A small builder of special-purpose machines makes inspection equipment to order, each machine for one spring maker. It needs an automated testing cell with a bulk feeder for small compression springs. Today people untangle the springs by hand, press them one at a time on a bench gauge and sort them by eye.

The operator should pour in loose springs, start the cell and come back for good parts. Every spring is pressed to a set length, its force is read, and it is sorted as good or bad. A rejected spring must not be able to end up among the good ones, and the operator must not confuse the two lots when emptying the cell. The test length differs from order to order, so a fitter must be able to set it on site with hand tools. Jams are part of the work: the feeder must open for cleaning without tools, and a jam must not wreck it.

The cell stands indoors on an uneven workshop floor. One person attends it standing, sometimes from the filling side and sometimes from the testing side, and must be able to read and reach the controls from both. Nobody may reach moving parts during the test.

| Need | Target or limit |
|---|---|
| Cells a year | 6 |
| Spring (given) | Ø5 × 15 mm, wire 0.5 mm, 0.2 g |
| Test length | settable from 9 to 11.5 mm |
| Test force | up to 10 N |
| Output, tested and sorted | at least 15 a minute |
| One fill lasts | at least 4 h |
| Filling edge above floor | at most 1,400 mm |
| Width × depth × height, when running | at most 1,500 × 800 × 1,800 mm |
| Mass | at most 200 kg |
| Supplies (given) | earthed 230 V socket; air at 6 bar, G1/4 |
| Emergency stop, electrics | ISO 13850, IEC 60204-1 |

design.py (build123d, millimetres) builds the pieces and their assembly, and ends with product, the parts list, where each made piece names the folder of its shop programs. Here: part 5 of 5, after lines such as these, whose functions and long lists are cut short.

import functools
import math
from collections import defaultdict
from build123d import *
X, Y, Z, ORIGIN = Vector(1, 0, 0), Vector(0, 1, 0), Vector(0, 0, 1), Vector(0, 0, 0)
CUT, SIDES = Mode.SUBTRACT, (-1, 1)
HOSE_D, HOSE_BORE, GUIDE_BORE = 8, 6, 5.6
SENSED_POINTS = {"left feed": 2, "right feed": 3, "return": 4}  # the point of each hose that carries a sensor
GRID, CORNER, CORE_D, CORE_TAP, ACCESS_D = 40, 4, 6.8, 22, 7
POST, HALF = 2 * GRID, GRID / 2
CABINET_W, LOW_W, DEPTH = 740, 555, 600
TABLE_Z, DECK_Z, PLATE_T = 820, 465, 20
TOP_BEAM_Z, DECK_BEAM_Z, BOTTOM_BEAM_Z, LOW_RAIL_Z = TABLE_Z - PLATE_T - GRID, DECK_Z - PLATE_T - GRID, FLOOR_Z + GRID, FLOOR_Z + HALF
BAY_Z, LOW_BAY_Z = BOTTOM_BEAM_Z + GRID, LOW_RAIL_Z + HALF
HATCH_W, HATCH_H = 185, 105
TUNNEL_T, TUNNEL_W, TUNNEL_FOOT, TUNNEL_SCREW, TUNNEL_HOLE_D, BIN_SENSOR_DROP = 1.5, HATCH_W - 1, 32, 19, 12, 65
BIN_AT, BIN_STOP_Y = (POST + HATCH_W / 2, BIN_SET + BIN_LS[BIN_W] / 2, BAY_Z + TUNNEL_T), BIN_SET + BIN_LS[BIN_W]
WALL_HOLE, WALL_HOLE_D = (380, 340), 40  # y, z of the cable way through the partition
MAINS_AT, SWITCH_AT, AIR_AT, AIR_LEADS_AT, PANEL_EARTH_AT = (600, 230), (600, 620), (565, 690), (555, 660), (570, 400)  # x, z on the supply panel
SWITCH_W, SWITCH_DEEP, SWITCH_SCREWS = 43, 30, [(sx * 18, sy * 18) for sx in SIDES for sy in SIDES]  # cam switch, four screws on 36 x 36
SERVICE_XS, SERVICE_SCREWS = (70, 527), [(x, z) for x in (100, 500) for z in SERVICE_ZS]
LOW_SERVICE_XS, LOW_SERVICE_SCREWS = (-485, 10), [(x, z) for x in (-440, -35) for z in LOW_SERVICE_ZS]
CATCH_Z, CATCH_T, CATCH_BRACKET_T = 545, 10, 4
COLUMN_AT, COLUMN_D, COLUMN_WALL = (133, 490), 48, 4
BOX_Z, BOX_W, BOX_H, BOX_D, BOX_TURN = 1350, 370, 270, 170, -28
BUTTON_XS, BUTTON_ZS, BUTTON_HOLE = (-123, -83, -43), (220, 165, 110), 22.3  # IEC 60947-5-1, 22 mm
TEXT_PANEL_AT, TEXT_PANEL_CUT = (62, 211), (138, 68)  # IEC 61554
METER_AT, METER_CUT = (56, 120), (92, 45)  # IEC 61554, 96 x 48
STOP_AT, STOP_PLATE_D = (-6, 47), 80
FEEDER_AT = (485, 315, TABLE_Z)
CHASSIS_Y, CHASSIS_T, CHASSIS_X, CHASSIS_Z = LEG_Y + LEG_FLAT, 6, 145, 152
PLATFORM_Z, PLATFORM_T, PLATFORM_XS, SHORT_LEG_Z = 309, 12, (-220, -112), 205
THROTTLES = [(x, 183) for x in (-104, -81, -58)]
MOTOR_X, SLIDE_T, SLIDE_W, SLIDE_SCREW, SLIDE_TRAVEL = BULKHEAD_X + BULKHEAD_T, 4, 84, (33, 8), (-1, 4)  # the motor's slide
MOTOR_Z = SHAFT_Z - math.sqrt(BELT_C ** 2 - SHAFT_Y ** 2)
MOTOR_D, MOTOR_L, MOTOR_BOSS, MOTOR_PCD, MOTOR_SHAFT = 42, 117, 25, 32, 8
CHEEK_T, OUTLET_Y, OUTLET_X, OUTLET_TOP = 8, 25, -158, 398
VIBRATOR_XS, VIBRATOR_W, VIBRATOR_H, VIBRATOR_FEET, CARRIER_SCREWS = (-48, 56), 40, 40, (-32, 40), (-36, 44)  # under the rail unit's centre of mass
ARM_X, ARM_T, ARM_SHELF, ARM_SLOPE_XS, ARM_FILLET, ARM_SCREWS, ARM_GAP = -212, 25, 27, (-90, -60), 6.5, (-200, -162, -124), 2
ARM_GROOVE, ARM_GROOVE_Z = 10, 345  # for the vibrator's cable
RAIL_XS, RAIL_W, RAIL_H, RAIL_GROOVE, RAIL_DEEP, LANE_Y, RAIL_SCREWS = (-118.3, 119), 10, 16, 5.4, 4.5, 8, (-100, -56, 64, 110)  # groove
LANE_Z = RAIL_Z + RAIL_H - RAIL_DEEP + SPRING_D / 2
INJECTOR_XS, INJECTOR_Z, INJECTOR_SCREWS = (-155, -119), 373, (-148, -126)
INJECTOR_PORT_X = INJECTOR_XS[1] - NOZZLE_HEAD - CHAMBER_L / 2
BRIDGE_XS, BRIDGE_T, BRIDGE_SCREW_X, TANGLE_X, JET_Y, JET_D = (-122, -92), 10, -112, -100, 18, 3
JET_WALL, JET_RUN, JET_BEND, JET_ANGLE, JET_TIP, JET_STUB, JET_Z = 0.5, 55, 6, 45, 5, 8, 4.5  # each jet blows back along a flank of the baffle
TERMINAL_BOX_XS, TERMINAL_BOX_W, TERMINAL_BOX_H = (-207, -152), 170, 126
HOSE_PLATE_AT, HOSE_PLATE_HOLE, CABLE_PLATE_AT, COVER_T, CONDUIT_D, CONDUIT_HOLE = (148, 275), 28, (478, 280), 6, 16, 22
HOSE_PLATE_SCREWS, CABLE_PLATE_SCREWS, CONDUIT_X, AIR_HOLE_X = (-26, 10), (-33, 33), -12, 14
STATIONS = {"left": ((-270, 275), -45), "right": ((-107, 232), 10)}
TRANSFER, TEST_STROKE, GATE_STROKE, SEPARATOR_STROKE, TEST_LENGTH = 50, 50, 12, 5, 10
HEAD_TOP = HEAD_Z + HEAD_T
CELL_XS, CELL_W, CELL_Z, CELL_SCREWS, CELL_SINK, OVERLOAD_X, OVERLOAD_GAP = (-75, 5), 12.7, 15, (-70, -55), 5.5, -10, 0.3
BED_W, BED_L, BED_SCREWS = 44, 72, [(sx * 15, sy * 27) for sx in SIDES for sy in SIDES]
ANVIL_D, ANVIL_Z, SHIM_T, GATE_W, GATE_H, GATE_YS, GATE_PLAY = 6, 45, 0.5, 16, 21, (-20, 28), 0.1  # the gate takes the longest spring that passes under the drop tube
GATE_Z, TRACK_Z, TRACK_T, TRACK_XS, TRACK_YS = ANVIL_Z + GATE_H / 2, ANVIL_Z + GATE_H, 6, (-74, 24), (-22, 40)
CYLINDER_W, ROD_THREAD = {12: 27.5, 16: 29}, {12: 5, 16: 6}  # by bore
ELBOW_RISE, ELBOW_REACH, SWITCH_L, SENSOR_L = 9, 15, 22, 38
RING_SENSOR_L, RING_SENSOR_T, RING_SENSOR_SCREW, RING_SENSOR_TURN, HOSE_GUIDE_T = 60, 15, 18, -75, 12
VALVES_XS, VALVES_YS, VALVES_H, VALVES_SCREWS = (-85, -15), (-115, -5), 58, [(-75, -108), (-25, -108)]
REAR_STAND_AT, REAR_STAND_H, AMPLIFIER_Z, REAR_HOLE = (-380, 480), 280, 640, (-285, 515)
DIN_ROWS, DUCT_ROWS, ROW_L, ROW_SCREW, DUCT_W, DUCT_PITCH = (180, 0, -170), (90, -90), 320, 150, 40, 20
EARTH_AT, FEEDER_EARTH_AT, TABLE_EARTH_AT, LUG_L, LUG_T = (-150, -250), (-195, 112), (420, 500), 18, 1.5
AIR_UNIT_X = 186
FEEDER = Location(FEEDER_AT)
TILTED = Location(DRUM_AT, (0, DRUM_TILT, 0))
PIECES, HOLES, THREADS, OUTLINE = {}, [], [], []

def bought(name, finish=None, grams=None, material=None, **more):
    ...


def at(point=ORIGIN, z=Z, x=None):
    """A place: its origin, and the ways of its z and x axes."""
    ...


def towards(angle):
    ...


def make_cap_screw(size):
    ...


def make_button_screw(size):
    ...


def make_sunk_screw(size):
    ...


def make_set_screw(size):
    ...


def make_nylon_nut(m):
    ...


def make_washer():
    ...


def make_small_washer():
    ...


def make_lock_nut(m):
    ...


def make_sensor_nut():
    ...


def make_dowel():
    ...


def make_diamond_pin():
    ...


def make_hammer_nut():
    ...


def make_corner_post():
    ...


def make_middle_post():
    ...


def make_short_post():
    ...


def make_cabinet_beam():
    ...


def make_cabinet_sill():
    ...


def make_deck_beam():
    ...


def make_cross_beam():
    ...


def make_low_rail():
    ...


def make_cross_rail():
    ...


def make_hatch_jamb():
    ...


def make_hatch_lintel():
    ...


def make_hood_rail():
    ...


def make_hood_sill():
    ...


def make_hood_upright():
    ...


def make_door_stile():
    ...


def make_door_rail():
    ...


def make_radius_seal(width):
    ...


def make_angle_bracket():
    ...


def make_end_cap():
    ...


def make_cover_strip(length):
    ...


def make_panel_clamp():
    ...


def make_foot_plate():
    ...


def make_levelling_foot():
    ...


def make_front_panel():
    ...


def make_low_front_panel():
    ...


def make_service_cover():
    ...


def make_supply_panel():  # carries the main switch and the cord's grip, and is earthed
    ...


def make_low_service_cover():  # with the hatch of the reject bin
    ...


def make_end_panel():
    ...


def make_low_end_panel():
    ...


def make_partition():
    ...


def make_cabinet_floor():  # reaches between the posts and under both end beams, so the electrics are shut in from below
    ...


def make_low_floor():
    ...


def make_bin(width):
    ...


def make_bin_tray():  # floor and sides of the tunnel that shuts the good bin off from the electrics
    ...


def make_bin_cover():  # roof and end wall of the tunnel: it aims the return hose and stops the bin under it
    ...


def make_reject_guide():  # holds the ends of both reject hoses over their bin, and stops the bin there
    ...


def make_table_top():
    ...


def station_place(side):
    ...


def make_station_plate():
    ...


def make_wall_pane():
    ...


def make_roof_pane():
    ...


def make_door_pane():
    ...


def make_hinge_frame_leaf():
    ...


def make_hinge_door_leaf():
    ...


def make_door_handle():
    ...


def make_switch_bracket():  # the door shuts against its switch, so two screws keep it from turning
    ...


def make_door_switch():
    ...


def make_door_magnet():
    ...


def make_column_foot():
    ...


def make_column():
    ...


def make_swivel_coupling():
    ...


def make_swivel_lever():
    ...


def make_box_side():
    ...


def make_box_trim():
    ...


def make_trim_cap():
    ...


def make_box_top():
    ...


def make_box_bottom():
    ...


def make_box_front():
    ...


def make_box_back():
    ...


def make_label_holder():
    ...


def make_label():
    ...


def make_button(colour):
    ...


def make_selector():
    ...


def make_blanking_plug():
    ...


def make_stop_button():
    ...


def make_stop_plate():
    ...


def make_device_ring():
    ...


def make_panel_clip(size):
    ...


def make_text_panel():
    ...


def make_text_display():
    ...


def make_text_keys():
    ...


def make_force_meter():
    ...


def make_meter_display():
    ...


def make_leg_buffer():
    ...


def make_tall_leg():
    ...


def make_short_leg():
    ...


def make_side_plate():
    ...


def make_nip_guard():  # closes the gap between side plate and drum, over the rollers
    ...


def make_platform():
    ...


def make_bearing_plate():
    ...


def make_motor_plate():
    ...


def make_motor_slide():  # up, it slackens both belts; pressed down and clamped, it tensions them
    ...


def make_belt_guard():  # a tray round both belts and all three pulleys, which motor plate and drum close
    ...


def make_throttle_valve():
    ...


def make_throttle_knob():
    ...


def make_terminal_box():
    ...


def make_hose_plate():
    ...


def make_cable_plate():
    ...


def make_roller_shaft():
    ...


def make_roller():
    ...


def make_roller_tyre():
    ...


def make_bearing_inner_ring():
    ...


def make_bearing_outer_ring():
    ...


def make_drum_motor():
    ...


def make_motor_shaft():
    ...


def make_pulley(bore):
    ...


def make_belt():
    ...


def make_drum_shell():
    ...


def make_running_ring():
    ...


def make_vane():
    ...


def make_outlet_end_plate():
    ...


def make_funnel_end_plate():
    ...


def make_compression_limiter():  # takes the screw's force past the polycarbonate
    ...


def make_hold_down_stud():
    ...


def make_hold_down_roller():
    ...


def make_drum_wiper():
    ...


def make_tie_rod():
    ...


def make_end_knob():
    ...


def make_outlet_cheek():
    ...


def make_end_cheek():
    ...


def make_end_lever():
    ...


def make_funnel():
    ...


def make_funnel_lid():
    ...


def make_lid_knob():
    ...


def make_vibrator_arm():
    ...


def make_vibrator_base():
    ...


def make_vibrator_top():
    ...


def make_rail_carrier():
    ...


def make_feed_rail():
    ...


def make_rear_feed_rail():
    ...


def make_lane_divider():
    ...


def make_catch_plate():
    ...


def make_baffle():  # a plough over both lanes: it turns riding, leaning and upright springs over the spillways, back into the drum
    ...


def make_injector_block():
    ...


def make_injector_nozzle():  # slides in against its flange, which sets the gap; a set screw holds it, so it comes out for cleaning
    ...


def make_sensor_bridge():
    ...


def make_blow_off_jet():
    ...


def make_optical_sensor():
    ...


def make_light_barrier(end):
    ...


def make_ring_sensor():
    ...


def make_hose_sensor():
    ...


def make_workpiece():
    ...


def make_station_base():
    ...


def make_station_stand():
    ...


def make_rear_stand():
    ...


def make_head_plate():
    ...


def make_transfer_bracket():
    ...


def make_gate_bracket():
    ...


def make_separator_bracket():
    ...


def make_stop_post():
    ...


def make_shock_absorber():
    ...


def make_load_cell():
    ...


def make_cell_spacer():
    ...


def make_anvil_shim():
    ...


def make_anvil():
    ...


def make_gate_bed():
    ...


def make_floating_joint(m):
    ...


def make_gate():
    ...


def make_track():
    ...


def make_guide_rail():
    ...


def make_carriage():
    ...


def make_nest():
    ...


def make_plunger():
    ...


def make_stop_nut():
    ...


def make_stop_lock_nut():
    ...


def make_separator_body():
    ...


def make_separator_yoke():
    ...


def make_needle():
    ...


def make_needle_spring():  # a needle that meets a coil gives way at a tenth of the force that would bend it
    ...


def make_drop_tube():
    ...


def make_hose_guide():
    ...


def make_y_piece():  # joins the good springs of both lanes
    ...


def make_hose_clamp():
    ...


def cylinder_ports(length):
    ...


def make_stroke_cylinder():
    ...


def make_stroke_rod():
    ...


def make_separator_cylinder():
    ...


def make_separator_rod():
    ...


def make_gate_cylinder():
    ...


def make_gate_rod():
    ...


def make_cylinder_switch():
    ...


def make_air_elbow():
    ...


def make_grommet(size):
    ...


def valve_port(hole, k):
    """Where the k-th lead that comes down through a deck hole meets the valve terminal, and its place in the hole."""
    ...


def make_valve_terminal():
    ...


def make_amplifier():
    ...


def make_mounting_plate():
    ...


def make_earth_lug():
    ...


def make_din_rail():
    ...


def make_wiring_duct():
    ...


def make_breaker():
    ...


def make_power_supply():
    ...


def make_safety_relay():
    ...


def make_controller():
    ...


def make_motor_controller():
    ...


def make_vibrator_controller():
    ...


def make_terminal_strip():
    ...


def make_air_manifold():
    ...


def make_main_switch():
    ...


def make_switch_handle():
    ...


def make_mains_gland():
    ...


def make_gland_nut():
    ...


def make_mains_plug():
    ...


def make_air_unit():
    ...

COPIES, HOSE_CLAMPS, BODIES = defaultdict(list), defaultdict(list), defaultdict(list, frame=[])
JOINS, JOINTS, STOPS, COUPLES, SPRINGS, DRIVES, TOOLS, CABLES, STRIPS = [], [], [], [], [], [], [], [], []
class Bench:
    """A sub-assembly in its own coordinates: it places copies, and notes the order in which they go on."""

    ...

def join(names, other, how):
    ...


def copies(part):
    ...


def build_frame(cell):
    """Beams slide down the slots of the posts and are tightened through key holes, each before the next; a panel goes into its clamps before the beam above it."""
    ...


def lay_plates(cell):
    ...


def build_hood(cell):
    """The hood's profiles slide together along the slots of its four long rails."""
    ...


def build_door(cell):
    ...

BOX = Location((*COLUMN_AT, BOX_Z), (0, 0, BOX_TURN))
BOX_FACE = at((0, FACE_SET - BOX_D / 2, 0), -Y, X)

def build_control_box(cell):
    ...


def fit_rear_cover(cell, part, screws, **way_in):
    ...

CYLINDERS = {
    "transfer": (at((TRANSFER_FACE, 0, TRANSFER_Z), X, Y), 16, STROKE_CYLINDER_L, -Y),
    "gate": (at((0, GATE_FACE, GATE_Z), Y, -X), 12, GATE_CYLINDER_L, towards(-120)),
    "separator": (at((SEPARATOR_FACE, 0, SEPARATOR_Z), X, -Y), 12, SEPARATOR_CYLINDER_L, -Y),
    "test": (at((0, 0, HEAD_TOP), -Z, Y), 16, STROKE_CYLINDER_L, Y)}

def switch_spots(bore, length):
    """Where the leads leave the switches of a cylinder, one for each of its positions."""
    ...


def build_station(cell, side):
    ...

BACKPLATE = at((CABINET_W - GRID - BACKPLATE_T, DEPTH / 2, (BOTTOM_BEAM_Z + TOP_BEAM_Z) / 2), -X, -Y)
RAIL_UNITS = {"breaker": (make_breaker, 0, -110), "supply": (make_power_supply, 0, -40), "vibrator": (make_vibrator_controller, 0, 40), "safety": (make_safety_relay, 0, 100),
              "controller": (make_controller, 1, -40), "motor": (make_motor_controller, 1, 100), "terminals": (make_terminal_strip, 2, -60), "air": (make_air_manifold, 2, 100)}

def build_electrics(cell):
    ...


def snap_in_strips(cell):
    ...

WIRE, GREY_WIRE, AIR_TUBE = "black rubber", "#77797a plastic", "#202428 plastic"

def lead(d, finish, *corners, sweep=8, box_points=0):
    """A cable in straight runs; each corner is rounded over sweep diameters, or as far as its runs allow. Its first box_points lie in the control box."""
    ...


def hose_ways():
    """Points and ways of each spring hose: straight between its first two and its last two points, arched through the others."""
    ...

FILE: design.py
@bought("polyamide hose 8 x 6, natural, cut to length ({})", "#dedcd6 plastic", material="PA12", flexible=True)
def make_spring_hose(name):
    points, ways = hose_ways()[name]
    with BuildPart() as hose:
        with BuildLine() as path:
            Line(*points[:2])
            Spline(*points[1:-1], tangents=ways[1:-1], tangent_scalars=[1.1] * len(ways[1:-1]))
            Line(*points[-2:])
        with BuildSketch(Plane(points[0], z_dir=ways[0])):
            Circle(HOSE_D / 2)
            Circle(HOSE_BORE / 2, mode=CUT)
        sweep(path=path.wire())
        chamfer(hose.faces().filter_by(GeomType.PLANE).sort_by_distance(points[0])[0].inner_wires()[0].edges(), 0.6)  # leads the spring in
    return hose.part


def lay_hoses(cell):
    """Each hose is pushed into its clamps. Sensors on the arches give the full level of each lane and count the good springs; one on each reject hose proves that a reject has left."""
    f = cell.within(FEEDER).point
    for name, clamps in HOSE_CLAMPS.items():
        hose, = cell.set(make_spring_hose(name))
        cell.steps.append({"put": [hose], "in_place": "threaded"})
        join(clamps, hose, "clamp")
        if name.endswith("reject"):
            station = cell.within(station_place(name.split()[0]))
            clip = cell.within(at(*(row[2] for row in hose_ways()[name]), station.way(-Y)))
            join(clip.put(make_hose_sensor(), way=X, travel=20), hose, "clamp")
            socket = Vector(VALVES_XS[1], VALVES_YS[0] + 20, -PLATE_T - VALVES_H + 8)
            lead(4, GREY_WIRE, clip.point(X * RING_SENSOR_L), clip.point(X * (RING_SENSOR_L + 24)), station.point(socket + X * 24), station.point(socket), sweep=4)
        if name not in SENSED_POINTS:
            continue
        place = at(*(row[SENSED_POINTS[name]] for row in hose_ways()[name]), Vector(0.4, -0.25, -1))
        join(cell.within(place).put(make_hose_sensor(), way=X, travel=20), hose, "clamp")
        k = list(SENSED_POINTS).index(name)
        tail, y = cell.within(place).point, 24 - 5 * k
        lead(4, GREY_WIRE, tail(X * RING_SENSOR_L), tail(X * (RING_SENSOR_L + 24)), *[f((-232, y, 322))] * (k > 0), f((-262 + 8 * k, y, 250)), f((-225, y, 135)), f((-180, 24, 135)), box_gland(24))


def box_gland(y):
    return (FEEDER * Pos(-180, y, PLATFORM_Z - TERMINAL_BOX_H - 8)).position


def to_cabinet(x, z=22):
    """The last corners of a cable that reaches the lowest row of the mounting plate from below."""
    return [(BACKPLATE * Pos(x, y, out)).position for y, out in ((-200, 220), (-275, 150), (-275, z), (DIN_ROWS[2] - 45, z))]


def through_partition(k):
    spot = towards(60 * k) * 10
    return [(x, WALL_HOLE[0] + spot.X, WALL_HOLE[1] + spot.Y) for x in (-45, 110)]

def wire_station(cell, side, n):
    s, used = cell.within(station_place(side)).point, [0, 0]

    def down(d, finish, hole, height, *corners):
        port, spot = valve_port(hole, used[hole])
        used[hole] += 1
        lead(d, finish, *map(s, (*corners, spot + Z * height, spot + Z * port.Z, port)), sweep=5)

    for axis, (place, bore, length, leave) in CYLINDERS.items():
        own = Bench(axis, place).point
        for k, z in enumerate(cylinder_ports(length)):
            start = own((0, CYLINDER_W[bore] / 2 + ELBOW_RISE, z)) + leave * ELBOW_REACH
            if axis == "gate":
                down(4, AIR_TUBE, 0, 60, start, start + leave * 38, (-120, -102 - 7 * k, 110 - 25 * k))
            else:
                down(4, AIR_TUBE, axis == "test", start.Z - (60 if axis == "test" else 8), start, start + leave * (40 if axis == "test" else 16))
        for k, spot in enumerate(switch_spots(bore, length)):
            start, out = own(spot), own((spot.X, 0, -length - (24 if axis == "test" else 11)))
            if k == 2:  # the middle switch's lead leaves the groove ahead of the rear switch
                out = own(spot - Z * 9)
            via = {"transfer": [(-185, -44, 74 + 5 * k)], "gate": [(-110, -135 + 6 * k, 30)], "separator": [(out.X, -36, out.Z)], "test": [(42, 10 + 8 * k, out.Z), (58, 50, 215 + 10 * k)]}[axis]
            down(2.5, WIRE, axis == "test", {"transfer": 62, "gate": 34, "separator": 150, "test": 110}[axis], start, out, *via)
    tail = Vector(-TRANSFER, 0, HEAD_TOP + RING_SENSOR_T / 2) + towards(RING_SENSOR_TURN) * RING_SENSOR_L
    down(4, WIRE, 0, 90, tail, tail + towards(RING_SENSOR_TURN) * 48, (-125, -100, 135))
    for k in SIDES:
        down(3, WIRE, 1, 45, (k * (GATE_W / 2 + 0.5 + SENSOR_L), 0, GATE_Z), (k * 62, 0, GATE_Z), (k * 62, 52 + 7 * k, GATE_Z - 3))
    elbow = Vector(-BED_W / 2 - ELBOW_RISE, GATE_STROKE + ELBOW_REACH, GATE_Z)
    down(4, AIR_TUBE, 1, 45, elbow, elbow + Y * 25)
    socket = Vector(REAR_STAND_AT[0] + 1.5 * GRID + 18, REAR_STAND_AT[1] - 8, AMPLIFIER_Z - 30 + 25 * n)
    lead(4, GREY_WIRE, *map(s, ((-62, CELL_W / 2, 21), (-62, 36, 21), (-90, 70, 16))), (socket.X + 20, socket.Y - 25, DECK_Z + 16), socket + X * 20, socket, sweep=4)
    for k, (d, finish, x) in enumerate(((7, GREY_WIRE, -20 - 10 * n), (6, "blue plastic", 60 + 10 * n))):
        lead(d, finish, s((VALVES_XS[1], -60 - 20 * k, -55)), s((35 + 10 * k, -60 - 20 * k, -55 - 12 * (1 - n))), *[(-150, 300, 345)] * (1 - n), *through_partition(2 * n + k), *to_cabinet(x), sweep=5)


def wire_feeder(cell):
    f, (cx, cy) = cell.within(FEEDER).point, CABLE_PLATE_AT
    y = cy - FEEDER_AT[1]
    lead(CONDUIT_D, WIRE, box_gland(y), f((-180, y, 130)), f((-80, y, 108)), (cx + CONDUIT_X, cy, TABLE_Z + 48), (cx + CONDUIT_X, cy, 420), *to_cabinet(-45)[1:], sweep=4)
    lead(9, WIRE, *map(f, (*[(x, (ARM_GROOVE - ARM_T) / 2, ARM_GROOVE_Z) for x in (VIBRATOR_XS[0], -125, -185)], (-195, -62, ARM_GROOVE_Z), (-240, -88, 335), (-240, -85, 135), (-180, -66, 135))), box_gland(-66))
    ex, ey = FEEDER_EARTH_AT
    lead(3, "green plastic", *map(f, ((ex + LUG_L, ey, PLATFORM_Z - 2.6), (ex + 35, ey, PLATFORM_Z - 2.6), (ex + 35, ey, 160), (-180, 48, 160))), box_gland(48))
    motor = cell.within(FEEDER * TILTED).point
    rear = MOTOR_X - MOTOR_L
    lead(7, WIRE, motor((rear, 0, MOTOR_Z)), motor((rear - 30, 0, MOTOR_Z)), *map(f, ((-110, 25, 135), (0, 82, 128), (0, 10, 120), (-180, 0, 135))), box_gland(0))
    for s in SIDES:
        lead(3, GREY_WIRE, *map(f, ((TANGLE_X, s * LANE_Y, OUTLET_TOP + 35), (TANGLE_X, s * LANE_Y, OUTLET_TOP + 53 - 2 * s), (-125, 55 + 3 * s, 430), (-175, 55 + 3 * s, 345), (-232, 55 + 3 * s, 335),
                                    (-222, 55 + 3 * s, 145), (-180, 48, 145))), box_gland(48))
    # Two throttles feed an injector each. The third feeds both jets, whose tubes are pushed over their stubs; they blow when a sensor sees its lane run empty
    ends = [[(INJECTOR_PORT_X - ELBOW_REACH, s * LANE_Y, OUTLET_TOP + ELBOW_RISE)] for s in SIDES] + [[(BRIDGE_XS[0] - JET_STUB, s * JET_Y, OUTLET_TOP + JET_Z) for s in SIDES]]
    for k, ((x, z), outlets) in enumerate(zip(THROTTLES, ends)):
        hole = Vector(cx + AIR_HOLE_X, cy) + towards(180 + 120 * k) * 2.6
        lead(4, "#c4c6c6 plastic", f((x, 14 - CHASSIS_Y, z - 12)), f((x, 14 - CHASSIS_Y, 135)), hole + Z * (TABLE_Z + 45), hole + Z * 420, *to_cabinet(90 + 10 * k))
        for ex, ey, ez in outlets:
            wide = ey + math.copysign(16, ey)
            lead(4, "#c4c6c6 plastic", *map(f, ((x, 28 - CHASSIS_Y, z - 7), (x, -78, z - 14), (-135, -50 + ey, 152), (-238, ey - 30, 150), (-236, wide, 345), (-200, wide, ez + 6), (ex - 36, ey, ez), (ex, ey, ez))))


def wire_cabinet(cell):
    b = cell.within(BACKPLATE).point
    # Unit, terminal and duct at each end
    links = [("breaker", -100, 0, "supply", -60, 0), ("breaker", -120, 0, "safety", 120, 0), ("safety", 80, 0, "vibrator", 40, 0), ("supply", -40, 0, "controller", -120, 0),
             ("supply", -20, 0, "safety", 100, 0), ("safety", 120, 0, "motor", 80, 0), ("controller", -20, 0, "vibrator", 20, 0), ("controller", 0, 0, "safety", 80, 0),
             ("controller", 40, 1, "motor", 80, 1), ("motor", 100, 1, "terminals", -20, 1), ("controller", -120, 1, "terminals", -80, 1), ("controller", -20, 1, "terminals", -60, 1),
             ("controller", 20, 1, "air", 80, 1), ("vibrator", 40, 0, "terminals", 0, 1), ("safety", 100, 0, "terminals", -40, 1), ("supply", -60, 0, "terminals", -120, 1)]
    for k, (one, x1, duct1, other, x2, duct2) in enumerate(links):
        z, (y1, y2) = 12 + 4.5 * (k % 6), (DUCT_ROWS[d] + 5 * (k // 6 - 1) for d in (duct1, duct2))
        first, last = (DIN_ROWS[RAIL_UNITS[unit][1]] for unit in (one, other))
        round_end = [(math.copysign(ROW_L / 2 + 22, x1), y, z) for y in (y1, y2)] * (duct1 != duct2)
        lead(4, "dark blue plastic", *map(b, ((x1, first + math.copysign(45, y1 - first), z), (x1, y1, z), *round_end, (x2, y2, z), (x2, last + math.copysign(45, y2 - last), z))), sweep=3)
    lead(3, "green plastic", *map(b, ((-100, DIN_ROWS[2] - 45, 22), (-100, EARTH_AT[1], 22), (-100, EARTH_AT[1], 2.6), (EARTH_AT[0] + LUG_L, EARTH_AT[1], 2.6))))
    (mx, mz), (sx, sz), switch_y = MAINS_AT, SWITCH_AT, DEPTH - SWITCH_DEEP
    cell.put(make_mains_plug(), at((mx - 240, DEPTH + 70, 18.5), X), way=Y)
    lead(8, WIRE, (mx - 190, DEPTH + 70, 18.5), (mx, DEPTH + 70, 18.5), (mx, DEPTH + 70, mz), (mx, switch_y - 40, mz), (sx, switch_y - 40, sz), (sx, switch_y, sz), sweep=4)
    lead(7, WIRE, (sx, switch_y + 8, sz + SWITCH_W / 2), (sx, switch_y + 8, 705), b((-110, 262, 22)), b((-110, DIN_ROWS[0] + 45, 22)), sweep=4)
    lead(3, "green plastic", (sx - SWITCH_W / 2, switch_y + 8, sz), (sx - 70, switch_y + 8, sz), *to_cabinet(-125))
    lug = Vector(PANEL_EARTH_AT[0], DEPTH - 2.6, PANEL_EARTH_AT[1] - LUG_L)
    lead(3, "green plastic", lug, lug - Z * 30, *to_cabinet(-132))
    lug = Vector(*TABLE_EARTH_AT, TABLE_Z - PLATE_T - 2.6) + X * LUG_L
    lead(3, "green plastic", lug, lug + X * 30, *to_cabinet(-118))
    ax, az, top = *AIR_AT, TOP_BEAM_Z + HALF
    lead(8, "blue plastic", (AIR_UNIT_X + 69, DEPTH + 29, top), (ax, DEPTH + 29, top), (ax, DEPTH + 29, az), (ax, 480, az), *to_cabinet(140), sweep=4)
    for k, (out, z) in enumerate(((29, top - 60), (61, top - 15))):  # the dump valve's coil, and the pressure switch
        x, low = AIR_LEADS_AT[0], AIR_LEADS_AT[1] + 5 * k - 2.5
        lead(4, WIRE, (AIR_UNIT_X + 46, DEPTH + out, z), (AIR_UNIT_X + 46, DEPTH + out, low), (x, DEPTH + out, low), (x, 500, low), *to_cabinet(-140 - 8 * k), sweep=4)
    tail = Vector(BIN_AT[0], BIN_STOP_Y - 4 + SENSOR_L, BAY_Z + HATCH_H - BIN_SENSOR_DROP)
    lead(3, GREY_WIRE, tail, tail + Y * 40, *to_cabinet(10))
    socket, (hx, hy) = Vector(REAR_STAND_AT[0] + 1.5 * GRID + 18, REAR_STAND_AT[1] + 8, AMPLIFIER_Z + 25), REAR_HOLE
    lead(5, GREY_WIRE, socket, socket + X * 24, (hx + 4, hy, 540), (hx + 4, hy, 350), *through_partition(4), *to_cabinet(-70), sweep=4)
    switch = Vector(GRID - LOW_W + CATCH_T + 30, DEPTH - GRID - 18, CATCH_Z - 15)
    lead(5, GREY_WIRE, switch, switch + X * 40, (-400, switch.Y, DECK_Z + 28), (hx - 4, hy + 6, DECK_Z + 28), (hx - 4, hy + 6, 340), *through_partition(5), *to_cabinet(-80), sweep=4)


def wire_control_box(cell):
    face = cell.within(BOX * BOX_FACE).point
    spots = [(x, z) for z in BUTTON_ZS for x in BUTTON_XS][:8]
    for one, other in zip([STOP_AT] + spots, spots):
        back = -78 if one == STOP_AT else -68
        lead(3, "dark blue plastic", *map(face, ((one[0] + 4, one[1], -48), (one[0] + 4, one[1], back), (other[0] - 4, other[1], back), (other[0] - 4, other[1], -48))), box_points=99)
    for k, (start, x) in enumerate((((*spots[-1], -48), -90), ((*STOP_AT, -48), -100), ((*TEXT_PANEL_AT, -27), -110), ((*METER_AT, -95), -60))):
        column = Vector(COLUMN_AT) + towards(90 * k + 150) * 7
        lead(6, GREY_WIRE, face(start), face(Vector(start) - Z * 32), *[face((-25, min(start[1], 175), -120))] * (k > 1), column + Z * (BOX_Z + 20 * (k != 1)), column + Z * 600, *to_cabinet(x), sweep=4, box_points=5 + 2 * (k > 1))


def wire(cell):
    for n, side in enumerate(STATIONS):
        wire_station(cell, side, n)
    wire_feeder(cell)
    wire_cabinet(cell)
    wire_control_box(cell)


def build_cell():
    cell = Bench("cell")
    build_frame(cell)
    build_electrics(cell)
    lay_plates(cell)
    for side in STATIONS:
        build_station(cell, side)
    build_hood(cell)
    build_door(cell)
    build_control_box(cell)
    snap_in_strips(cell)
    lay_hoses(cell)
    wire(cell)
    fit_rear_cover(cell, make_low_service_cover(), LOW_SERVICE_SCREWS)
    fit_rear_cover(cell, make_service_cover(), SERVICE_SCREWS, travel=4, then=Z * -100)
    return cell


def test_cycle():
    """One spring a lane: separate, transfer, test and sort, while the drum turns and the rails shake. The left spring is good, the right one is not; two good ones are blown off in turn."""
    both = lambda axis, value: {f"{side} {axis}": value for side in STATIONS}
    moves = [both("separator", SEPARATOR_STROKE), both("separator", 0), both("transfer", TRANSFER), both("test", TEST_STROKE), both("test", 0),
             both("transfer", 0) | {"left gate": GATE_STROKE, "right gate": -GATE_STROKE}, both("gate", 0), {}]
    return [{"move": move | {"drum": 45 * (k + 1), "rails": 0.25 * (-1) ** k * bool(move)}, "seconds": 0.75, "steady": True} for k, move in enumerate(moves)]


def air_flows():
    """The carrying air of each lane: through the injector's gap into the feed hose, and through the gate into the hose of the good springs."""
    f = Bench("feeder", FEEDER).point
    flows = [{"of": "air", "bar": 2, "in": f((INJECTOR_PORT_X, s * LANE_Y, OUTLET_TOP)), "out": f((INJECTOR_XS[0], s * LANE_Y, LANE_Z))} for s in SIDES]
    for side in STATIONS:
        s = Bench(side, station_place(side)).point
        flows.append({"of": "air", "bar": 0.5, "in": s((-BED_W / 2, GATE_STROKE, GATE_Z)), "out": s((0, GATE_STROKE, 0)), "open": {f"{side} gate": GATE_STROKE}})
    return flows


if __name__ == "__main__":
    order = build_cell().steps
    assembly = Compound(children=[
        *copies(make_short_post()),  # Short post
        *copies(make_foot_plate()),  # Foot plate
        *copies(make_sunk_screw("M8x25")),  # Sunk screw M8x25
        *copies(make_levelling_foot()),  # Levelling foot
        *copies(make_lock_nut(16)),  # Lock nut 16
        *copies(make_middle_post()),  # Middle post
        *copies(make_corner_post()),  # Corner post
        *copies(make_cabinet_sill()),  # Cabinet sill
        *copies(make_radius_seal(80)),  # Radius seal 80
        *copies(make_button_screw("M8x25")),  # Button screw M8x25
        *copies(make_cross_rail()),  # Cross rail
        *copies(make_radius_seal(40)),  # Radius seal 40
        *copies(make_hatch_jamb()),  # Hatch jamb
        *copies(make_hatch_lintel()),  # Hatch lintel
        *copies(make_end_cap()),  # End cap
        *copies(make_hammer_nut()),  # Hammer nut
        *copies(make_bin_tray()),  # Bin tray
        *copies(make_bin_cover()),  # Bin cover
        *copies(make_grommet("12x1.5")),  # Grommet 12x1.5
        *copies(make_optical_sensor()),  # Optical sensor
        *copies(make_sensor_nut()),  # Sensor nut
        *copies(make_lock_nut(5)),  # Lock nut 5
        *copies(make_button_screw("M6x14")),  # Button screw M6x14
        *copies(make_button_screw("M6x12")),  # Button screw M6x12
        *copies(make_cabinet_floor()),  # Cabinet floor
        *copies(make_low_rail()),  # Low rail
        *copies(make_reject_guide()),  # Reject guide
        *copies(make_low_floor()),  # Low floor
        *copies(make_angle_bracket()),  # Angle bracket
        *copies(make_button_screw("M6x16")),  # Button screw M6x16
        *copies(make_panel_clamp()),  # Panel clamp
        *copies(make_low_front_panel()),  # Low front panel
        *copies(make_deck_beam()),  # Deck beam
        *copies(make_front_panel()),  # Front panel
        *copies(make_cabinet_beam()),  # Cabinet beam
        *copies(make_cross_beam()),  # Cross beam
        *copies(make_low_end_panel()),  # Low end panel
        *copies(make_partition()),  # Partition
        *copies(make_end_panel()),  # End panel
        *copies(make_grommet("40x4")),  # Grommet 40x4
        *copies(make_bin(176)),  # Bin 176
        *copies(make_bin(230)),  # Bin 230
        *copies(make_mounting_plate()),  # Mounting plate
        *copies(make_din_rail()),  # Din rail
        *copies(make_wiring_duct()),  # Wiring duct
        *copies(make_button_screw("M4x6")),  # Button screw M4x6
        *copies(make_earth_lug()),  # Earth lug
        *copies(make_breaker()),  # Breaker
        *copies(make_power_supply()),  # Power supply
        *copies(make_vibrator_controller()),  # Vibrator controller
        *copies(make_safety_relay()),  # Safety relay
        *copies(make_controller()),  # Controller
        *copies(make_motor_controller()),  # Motor controller
        *copies(make_terminal_strip()),  # Terminal strip
        *copies(make_air_manifold()),  # Air manifold
        *copies(make_supply_panel()),  # Supply panel
        *copies(make_washer()),  # Washer
        *copies(make_grommet("16x4")),  # Grommet 16x4
        *copies(make_main_switch()),  # Main switch
        *copies(make_switch_handle()),  # Switch handle
        *copies(make_button_screw("M4x16")),  # Button screw M4x16
        *copies(make_mains_gland()),  # Mains gland
        *copies(make_gland_nut()),  # Gland nut
        *copies(make_air_unit()),  # Air unit
        *copies(make_sunk_screw("M6x16")),  # Sunk screw M6x16
        *copies(make_station_plate()),  # Station plate
        *copies(make_grommet("40x20")),  # Grommet 40x20
        *copies(make_hose_clamp()),  # Hose clamp
        *copies(make_valve_terminal()),  # Valve terminal
        *copies(make_y_piece()),  # Y piece
        *copies(make_sunk_screw("M5x30")),  # Sunk screw M5x30
        *copies(make_rear_stand()),  # Rear stand
        *copies(make_cap_screw("M8x35")),  # Cap screw M8x35
        *copies(make_amplifier()),  # Amplifier
        *copies(make_sunk_screw("M6x30")),  # Sunk screw M6x30
        *copies(make_table_top()),  # Table top
        *copies(make_hose_plate()),  # Hose plate
        *copies(make_sunk_screw("M5x16")),  # Sunk screw M5x16
        *copies(make_cable_plate()),  # Cable plate
        *copies(make_grommet("22x6")),  # Grommet 22x6
        *copies(make_grommet("16x6")),  # Grommet 16x6
        *copies(make_motor_plate()),  # Motor plate
        *copies(make_motor_slide()),  # Motor slide
        *copies(make_drum_motor()),  # Drum motor
        *copies(make_motor_shaft()),  # Motor shaft
        *copies(make_button_screw("M4x10")),  # Button screw M4x10
        *copies(make_button_screw("M5x16")),  # Button screw M5x16
        *copies(make_roller_shaft()),  # Roller shaft
        *copies(make_bearing_inner_ring()),  # Bearing inner ring
        *copies(make_bearing_outer_ring()),  # Bearing outer ring
        *copies(make_bearing_plate()),  # Bearing plate
        *copies(make_pulley(12)),  # Pulley 12
        *copies(make_set_screw("M4x6")),  # Set screw M4x6
        *copies(make_pulley(8)),  # Pulley 8
        *copies(make_belt()),  # Belt
        *copies(make_belt_guard()),  # Belt guard
        *copies(make_roller()),  # Roller
        *copies(make_roller_tyre()),  # Roller tyre
        *copies(make_side_plate()),  # Side plate
        *copies(make_tall_leg()),  # Tall leg
        *copies(make_leg_buffer()),  # Leg buffer
        *copies(make_short_leg()),  # Short leg
        *copies(make_nip_guard()),  # Nip guard
        *copies(make_button_screw("M3x12")),  # Button screw M3x12
        *copies(make_nylon_nut(3)),  # Nylon nut 3
        *copies(make_throttle_valve()),  # Throttle valve
        *copies(make_throttle_knob()),  # Throttle knob
        *copies(make_platform()),  # Platform
        *copies(make_outlet_cheek()),  # Outlet cheek
        *copies(make_sunk_screw("M4x20")),  # Sunk screw M4x20
        *copies(make_outlet_end_plate()),  # Outlet end plate
        *copies(make_compression_limiter()),  # Compression limiter
        *copies(make_button_screw("M4x12")),  # Button screw M4x12
        *copies(make_small_washer()),  # Small washer
        *copies(make_hold_down_stud()),  # Hold down stud
        *copies(make_hold_down_roller()),  # Hold down roller
        *copies(make_nylon_nut(4)),  # Nylon nut 4
        *copies(make_drum_wiper()),  # Drum wiper
        *copies(make_vibrator_base()),  # Vibrator base
        *copies(make_vibrator_top()),  # Vibrator top
        *copies(make_rail_carrier()),  # Rail carrier
        *copies(make_feed_rail()),  # Feed rail
        *copies(make_rear_feed_rail()),  # Rear feed rail
        *copies(make_lane_divider()),  # Lane divider
        *copies(make_sunk_screw("M3x16")),  # Sunk screw M3x16
        *copies(make_baffle()),  # Baffle
        *copies(make_sunk_screw("M3x35")),  # Sunk screw M3x35
        *copies(make_catch_plate()),  # Catch plate
        *copies(make_button_screw("M3x8")),  # Button screw M3x8
        *copies(make_vibrator_arm()),  # Vibrator arm
        *copies(make_sunk_screw("M4x35")),  # Sunk screw M4x35
        *copies(make_sunk_screw("M6x25")),  # Sunk screw M6x25
        *copies(make_terminal_box()),  # Terminal box
        *copies(make_sunk_screw("M5x20")),  # Sunk screw M5x20
        *copies(make_tie_rod()),  # Tie rod
        *copies(make_end_knob()),  # End knob
        *copies(make_workpiece()),  # Workpiece
        *copies(make_injector_block()),  # Injector block
        *copies(make_injector_nozzle()),  # Injector nozzle
        *copies(make_set_screw("M3x6")),  # Set screw M3x6
        *copies(make_air_elbow()),  # Air elbow
        *copies(make_sensor_bridge()),  # Sensor bridge
        *copies(make_sunk_screw("M4x14")),  # Sunk screw M4x14
        *copies(make_sunk_screw("M4x16")),  # Sunk screw M4x16
        *copies(make_blow_off_jet()),  # Blow off jet
        *copies(make_set_screw("M3x4")),  # Set screw M3x4
        *copies(make_drum_shell()),  # Drum shell
        *copies(make_running_ring()),  # Running ring
        *copies(make_vane()),  # Vane
        *copies(make_button_screw("M3x10")),  # Button screw M3x10
        *copies(make_funnel_end_plate()),  # Funnel end plate
        *copies(make_end_cheek()),  # End cheek
        *copies(make_funnel()),  # Funnel
        *copies(make_funnel_lid()),  # Funnel lid
        *copies(make_lid_knob()),  # Lid knob
        *copies(make_button_screw("M4x8")),  # Button screw M4x8
        *copies(make_end_lever()),  # End lever
        *copies(make_cap_screw("M8x30")),  # Cap screw M8x30
        *copies(make_station_base()),  # Station base
        *copies(make_load_cell()),  # Load cell
        *copies(make_anvil_shim()),  # Anvil shim
        *copies(make_anvil()),  # Anvil
        *copies(make_button_screw("M3x20")),  # Button screw M3x20
        *copies(make_cell_spacer()),  # Cell spacer
        *copies(make_cap_screw("M5x20")),  # Cap screw M5x20
        *copies(make_set_screw("M4x12")),  # Set screw M4x12
        *copies(make_gate_bed()),  # Gate bed
        *copies(make_light_barrier("sender")),  # Light barrier sender
        *copies(make_light_barrier("receiver")),  # Light barrier receiver
        *copies(make_gate_bracket()),  # Gate bracket
        *copies(make_gate_cylinder()),  # Gate cylinder
        *copies(make_gate_rod()),  # Gate rod
        *copies(make_cylinder_switch()),  # Cylinder switch
        *copies(make_sunk_screw("M4x18")),  # Sunk screw M4x18
        *copies(make_floating_joint(5)),  # Floating joint 5
        *copies(make_gate()),  # Gate
        *copies(make_track()),  # Track
        *copies(make_guide_rail()),  # Guide rail
        *copies(make_cap_screw("M3x8")),  # Cap screw M3x8
        *copies(make_carriage()),  # Carriage
        *copies(make_transfer_bracket()),  # Transfer bracket
        *copies(make_stroke_cylinder()),  # Stroke cylinder
        *copies(make_stroke_rod()),  # Stroke rod
        *copies(make_lock_nut(6)),  # Lock nut 6
        *copies(make_floating_joint(6)),  # Floating joint 6
        *copies(make_nest()),  # Nest
        *copies(make_cap_screw("M3x10")),  # Cap screw M3x10
        *copies(make_stop_post()),  # Stop post
        *copies(make_shock_absorber()),  # Shock absorber
        *copies(make_lock_nut(8)),  # Lock nut 8
        *copies(make_station_stand()),  # Station stand
        *copies(make_sunk_screw("M8x30")),  # Sunk screw M8x30
        *copies(make_separator_bracket()),  # Separator bracket
        *copies(make_separator_cylinder()),  # Separator cylinder
        *copies(make_separator_rod()),  # Separator rod
        *copies(make_separator_yoke()),  # Separator yoke
        *copies(make_separator_body()),  # Separator body
        *copies(make_needle()),  # Needle
        *copies(make_needle_spring()),  # Needle spring
        *copies(make_set_screw("M6x6")),  # Set screw M6x6
        *copies(make_drop_tube()),  # Drop tube
        *copies(make_head_plate()),  # Head plate
        *copies(make_sunk_screw("M3x20")),  # Sunk screw M3x20
        *copies(make_plunger()),  # Plunger
        *copies(make_stop_nut()),  # Stop nut
        *copies(make_stop_lock_nut()),  # Stop lock nut
        *copies(make_hose_guide()),  # Hose guide
        *copies(make_cap_screw("M4x20")),  # Cap screw M4x20
        *copies(make_button_screw("M8x30")),  # Button screw M8x30
        *copies(make_dowel()),  # Dowel
        *copies(make_ring_sensor()),  # Ring sensor
        *copies(make_cap_screw("M4x25")),  # Cap screw M4x25
        *copies(make_diamond_pin()),  # Diamond pin
        *copies(make_cap_screw("M6x25")),  # Cap screw M6x25
        *copies(make_hood_upright()),  # Hood upright
        *copies(make_hood_rail()),  # Hood rail
        *copies(make_wall_pane()),  # Wall pane
        *copies(make_hood_sill()),  # Hood sill
        *copies(make_roof_pane()),  # Roof pane
        *copies(make_switch_bracket()),  # Switch bracket
        *copies(make_door_switch()),  # Door switch
        *copies(make_cap_screw("M4x30")),  # Cap screw M4x30
        *copies(make_cap_screw("M6x40")),  # Cap screw M6x40
        *copies(make_door_rail()),  # Door rail
        *copies(make_door_stile()),  # Door stile
        *copies(make_door_pane()),  # Door pane
        *copies(make_door_handle()),  # Door handle
        *copies(make_door_magnet()),  # Door magnet
        *copies(make_sunk_screw("M6x20")),  # Sunk screw M6x20
        *copies(make_hinge_door_leaf()),  # Hinge door leaf
        *copies(make_hinge_frame_leaf()),  # Hinge frame leaf
        *copies(make_column_foot()),  # Column foot
        *copies(make_column()),  # Column
        *copies(make_cap_screw("M4x6")),  # Cap screw M4x6
        *copies(make_set_screw("M8x12")),  # Set screw M8x12
        *copies(make_box_front()),  # Box front
        *copies(make_label_holder()),  # Label holder
        *copies(make_label()),  # Label
        *copies(make_stop_plate()),  # Stop plate
        *copies(make_button("white")),  # Button white
        *copies(make_device_ring()),  # Device ring
        *copies(make_button("green")),  # Button green
        *copies(make_button("black")),  # Button black
        *copies(make_selector()),  # Selector
        *copies(make_button("red")),  # Button red
        *copies(make_button("blue")),  # Button blue
        *copies(make_blanking_plug()),  # Blanking plug
        *copies(make_stop_button()),  # Stop button
        *copies(make_text_panel()),  # Text panel
        *copies(make_text_display()),  # Text display
        *copies(make_text_keys()),  # Text keys
        *copies(make_panel_clip("138x68")),  # Panel clip 138x68
        *copies(make_force_meter()),  # Force meter
        *copies(make_meter_display()),  # Meter display
        *copies(make_panel_clip("92x45")),  # Panel clip 92x45
        *copies(make_swivel_coupling()),  # Swivel coupling
        *copies(make_cap_screw("M5x8")),  # Cap screw M5x8
        *copies(make_box_bottom()),  # Box bottom
        *copies(make_cap_screw("M6x16")),  # Cap screw M6x16
        *copies(make_box_side()),  # Box side
        *copies(make_box_trim()),  # Box trim
        *copies(make_trim_cap()),  # Trim cap
        *copies(make_box_back()),  # Box back
        *copies(make_box_top()),  # Box top
        *copies(make_swivel_lever()),  # Swivel lever
        *copies(make_cover_strip(380)),  # Cover strip 380
        *copies(make_cover_strip(735)),  # Cover strip 735
        *copies(make_cover_strip(572)),  # Cover strip 572
        *copies(make_cover_strip(97)),  # Cover strip 97
        *copies(make_cover_strip(221)),  # Cover strip 221
        *copies(make_cover_strip(467)),  # Cover strip 467
        *copies(make_cover_strip(432)),  # Cover strip 432
        *copies(make_cover_strip(267)),  # Cover strip 267
        *copies(make_cover_strip(555)),  # Cover strip 555
        *copies(make_cover_strip(512)),  # Cover strip 512
        *copies(make_cover_strip(424)),  # Cover strip 424
        *copies(make_spring_hose("return")),  # Spring hose return
        *copies(make_hose_sensor()),  # Hose sensor
        *copies(make_spring_hose("left good")),  # Spring hose left good
        *copies(make_spring_hose("right good")),  # Spring hose right good
        *copies(make_spring_hose("left feed")),  # Spring hose left feed
        *copies(make_spring_hose("right feed")),  # Spring hose right feed
        *copies(make_spring_hose("left reject")),  # Spring hose left reject
        *copies(make_spring_hose("right reject")),  # Spring hose right reject
        *copies(make_mains_plug()),  # Mains plug
        *copies(make_low_service_cover()),  # Low service cover
        *copies(make_service_cover()),  # Service cover
    ])

    product = {
        "name": "Spring testing cell with drum feeder",
        "yearly": 6,
        "pieces": PIECES,
        "bodies": BODIES,
        "joins": JOINS,
        "joints": JOINTS,
        "stops": STOPS,
        "couples": COUPLES,
        "springs": SPRINGS,
        "drives": DRIVES,
        "tools": TOOLS,
        "tolerances": {"together": [[make_head_plate().label, make_station_stand().label]]},
        # 230 V, 6 A: plug, gland, main switch, breaker; on to the power supply and, by a contact of the safety relay, to the vibrator controller.
        #   Earth: the switch's earth terminal, terminal strip, lugs on mounting plate, supply panel and table, and by the toothed slot nuts to the frame; through the terminal box to the feeder's lug.
        # 24 V, 5 A from the power supply: controller 0.3 A, text panel and meter 0.25 A, amplifier 0.1 A, 33 sensors 0.4 A;
        #   by contacts of the safety relay: motor controller (limited to 1 A, the drum's peak torque), 15 valves 0.6 A and the dump valve 0.1 A.
        # Drum motor and vibrator: their controllers, terminal strip, 16 mm conduit, terminal box, a 7 and a 9 mm cable. There are no brakes, encoders or fans.
        # Tangle sensors and the hose sensors on the arches: terminal box, conduit, controller inputs.
        # Nine cylinder switches, light barrier, ring sensor and reject hose sensor: the twelve inputs of the station's valve terminal, and its 7 mm cable to the controller.
        #   The test stroke waits for the gate's middle switch; the next spring waits for full light and for the sensor on the hose that the last one took.
        # Dump valve (from the safety relay) and pressure switch (to an input): a 4 mm cable each, through the supply panel to the terminal strip.
        # Bin sensor: a 3 mm cable to the terminal strip and an input; without the good bin no spring is blown off.
        # Load cells: shielded 4 mm cables to the amplifier, and a 5 mm cable to the analogue inputs and the meter.
        # Buttons, text panel, meter and emergency stop: four 6 mm cables inside the column.
        # The emergency stop and the door switch open both channels of the safety relay, which cuts all drives and vents the air; the blue button resets it.
        # Air, 6 bar: service unit, manifold, 6 mm tubes to the valve terminals, 4 mm tubes to cylinders, gate beds, throttles, injectors and jets.
        "cables": CABLES,
        "order": order,
        "show": test_cycle(),
        "spec": {"grams": 165000, "volts": 230, "watts": 200, "flows": air_flows()},
    }
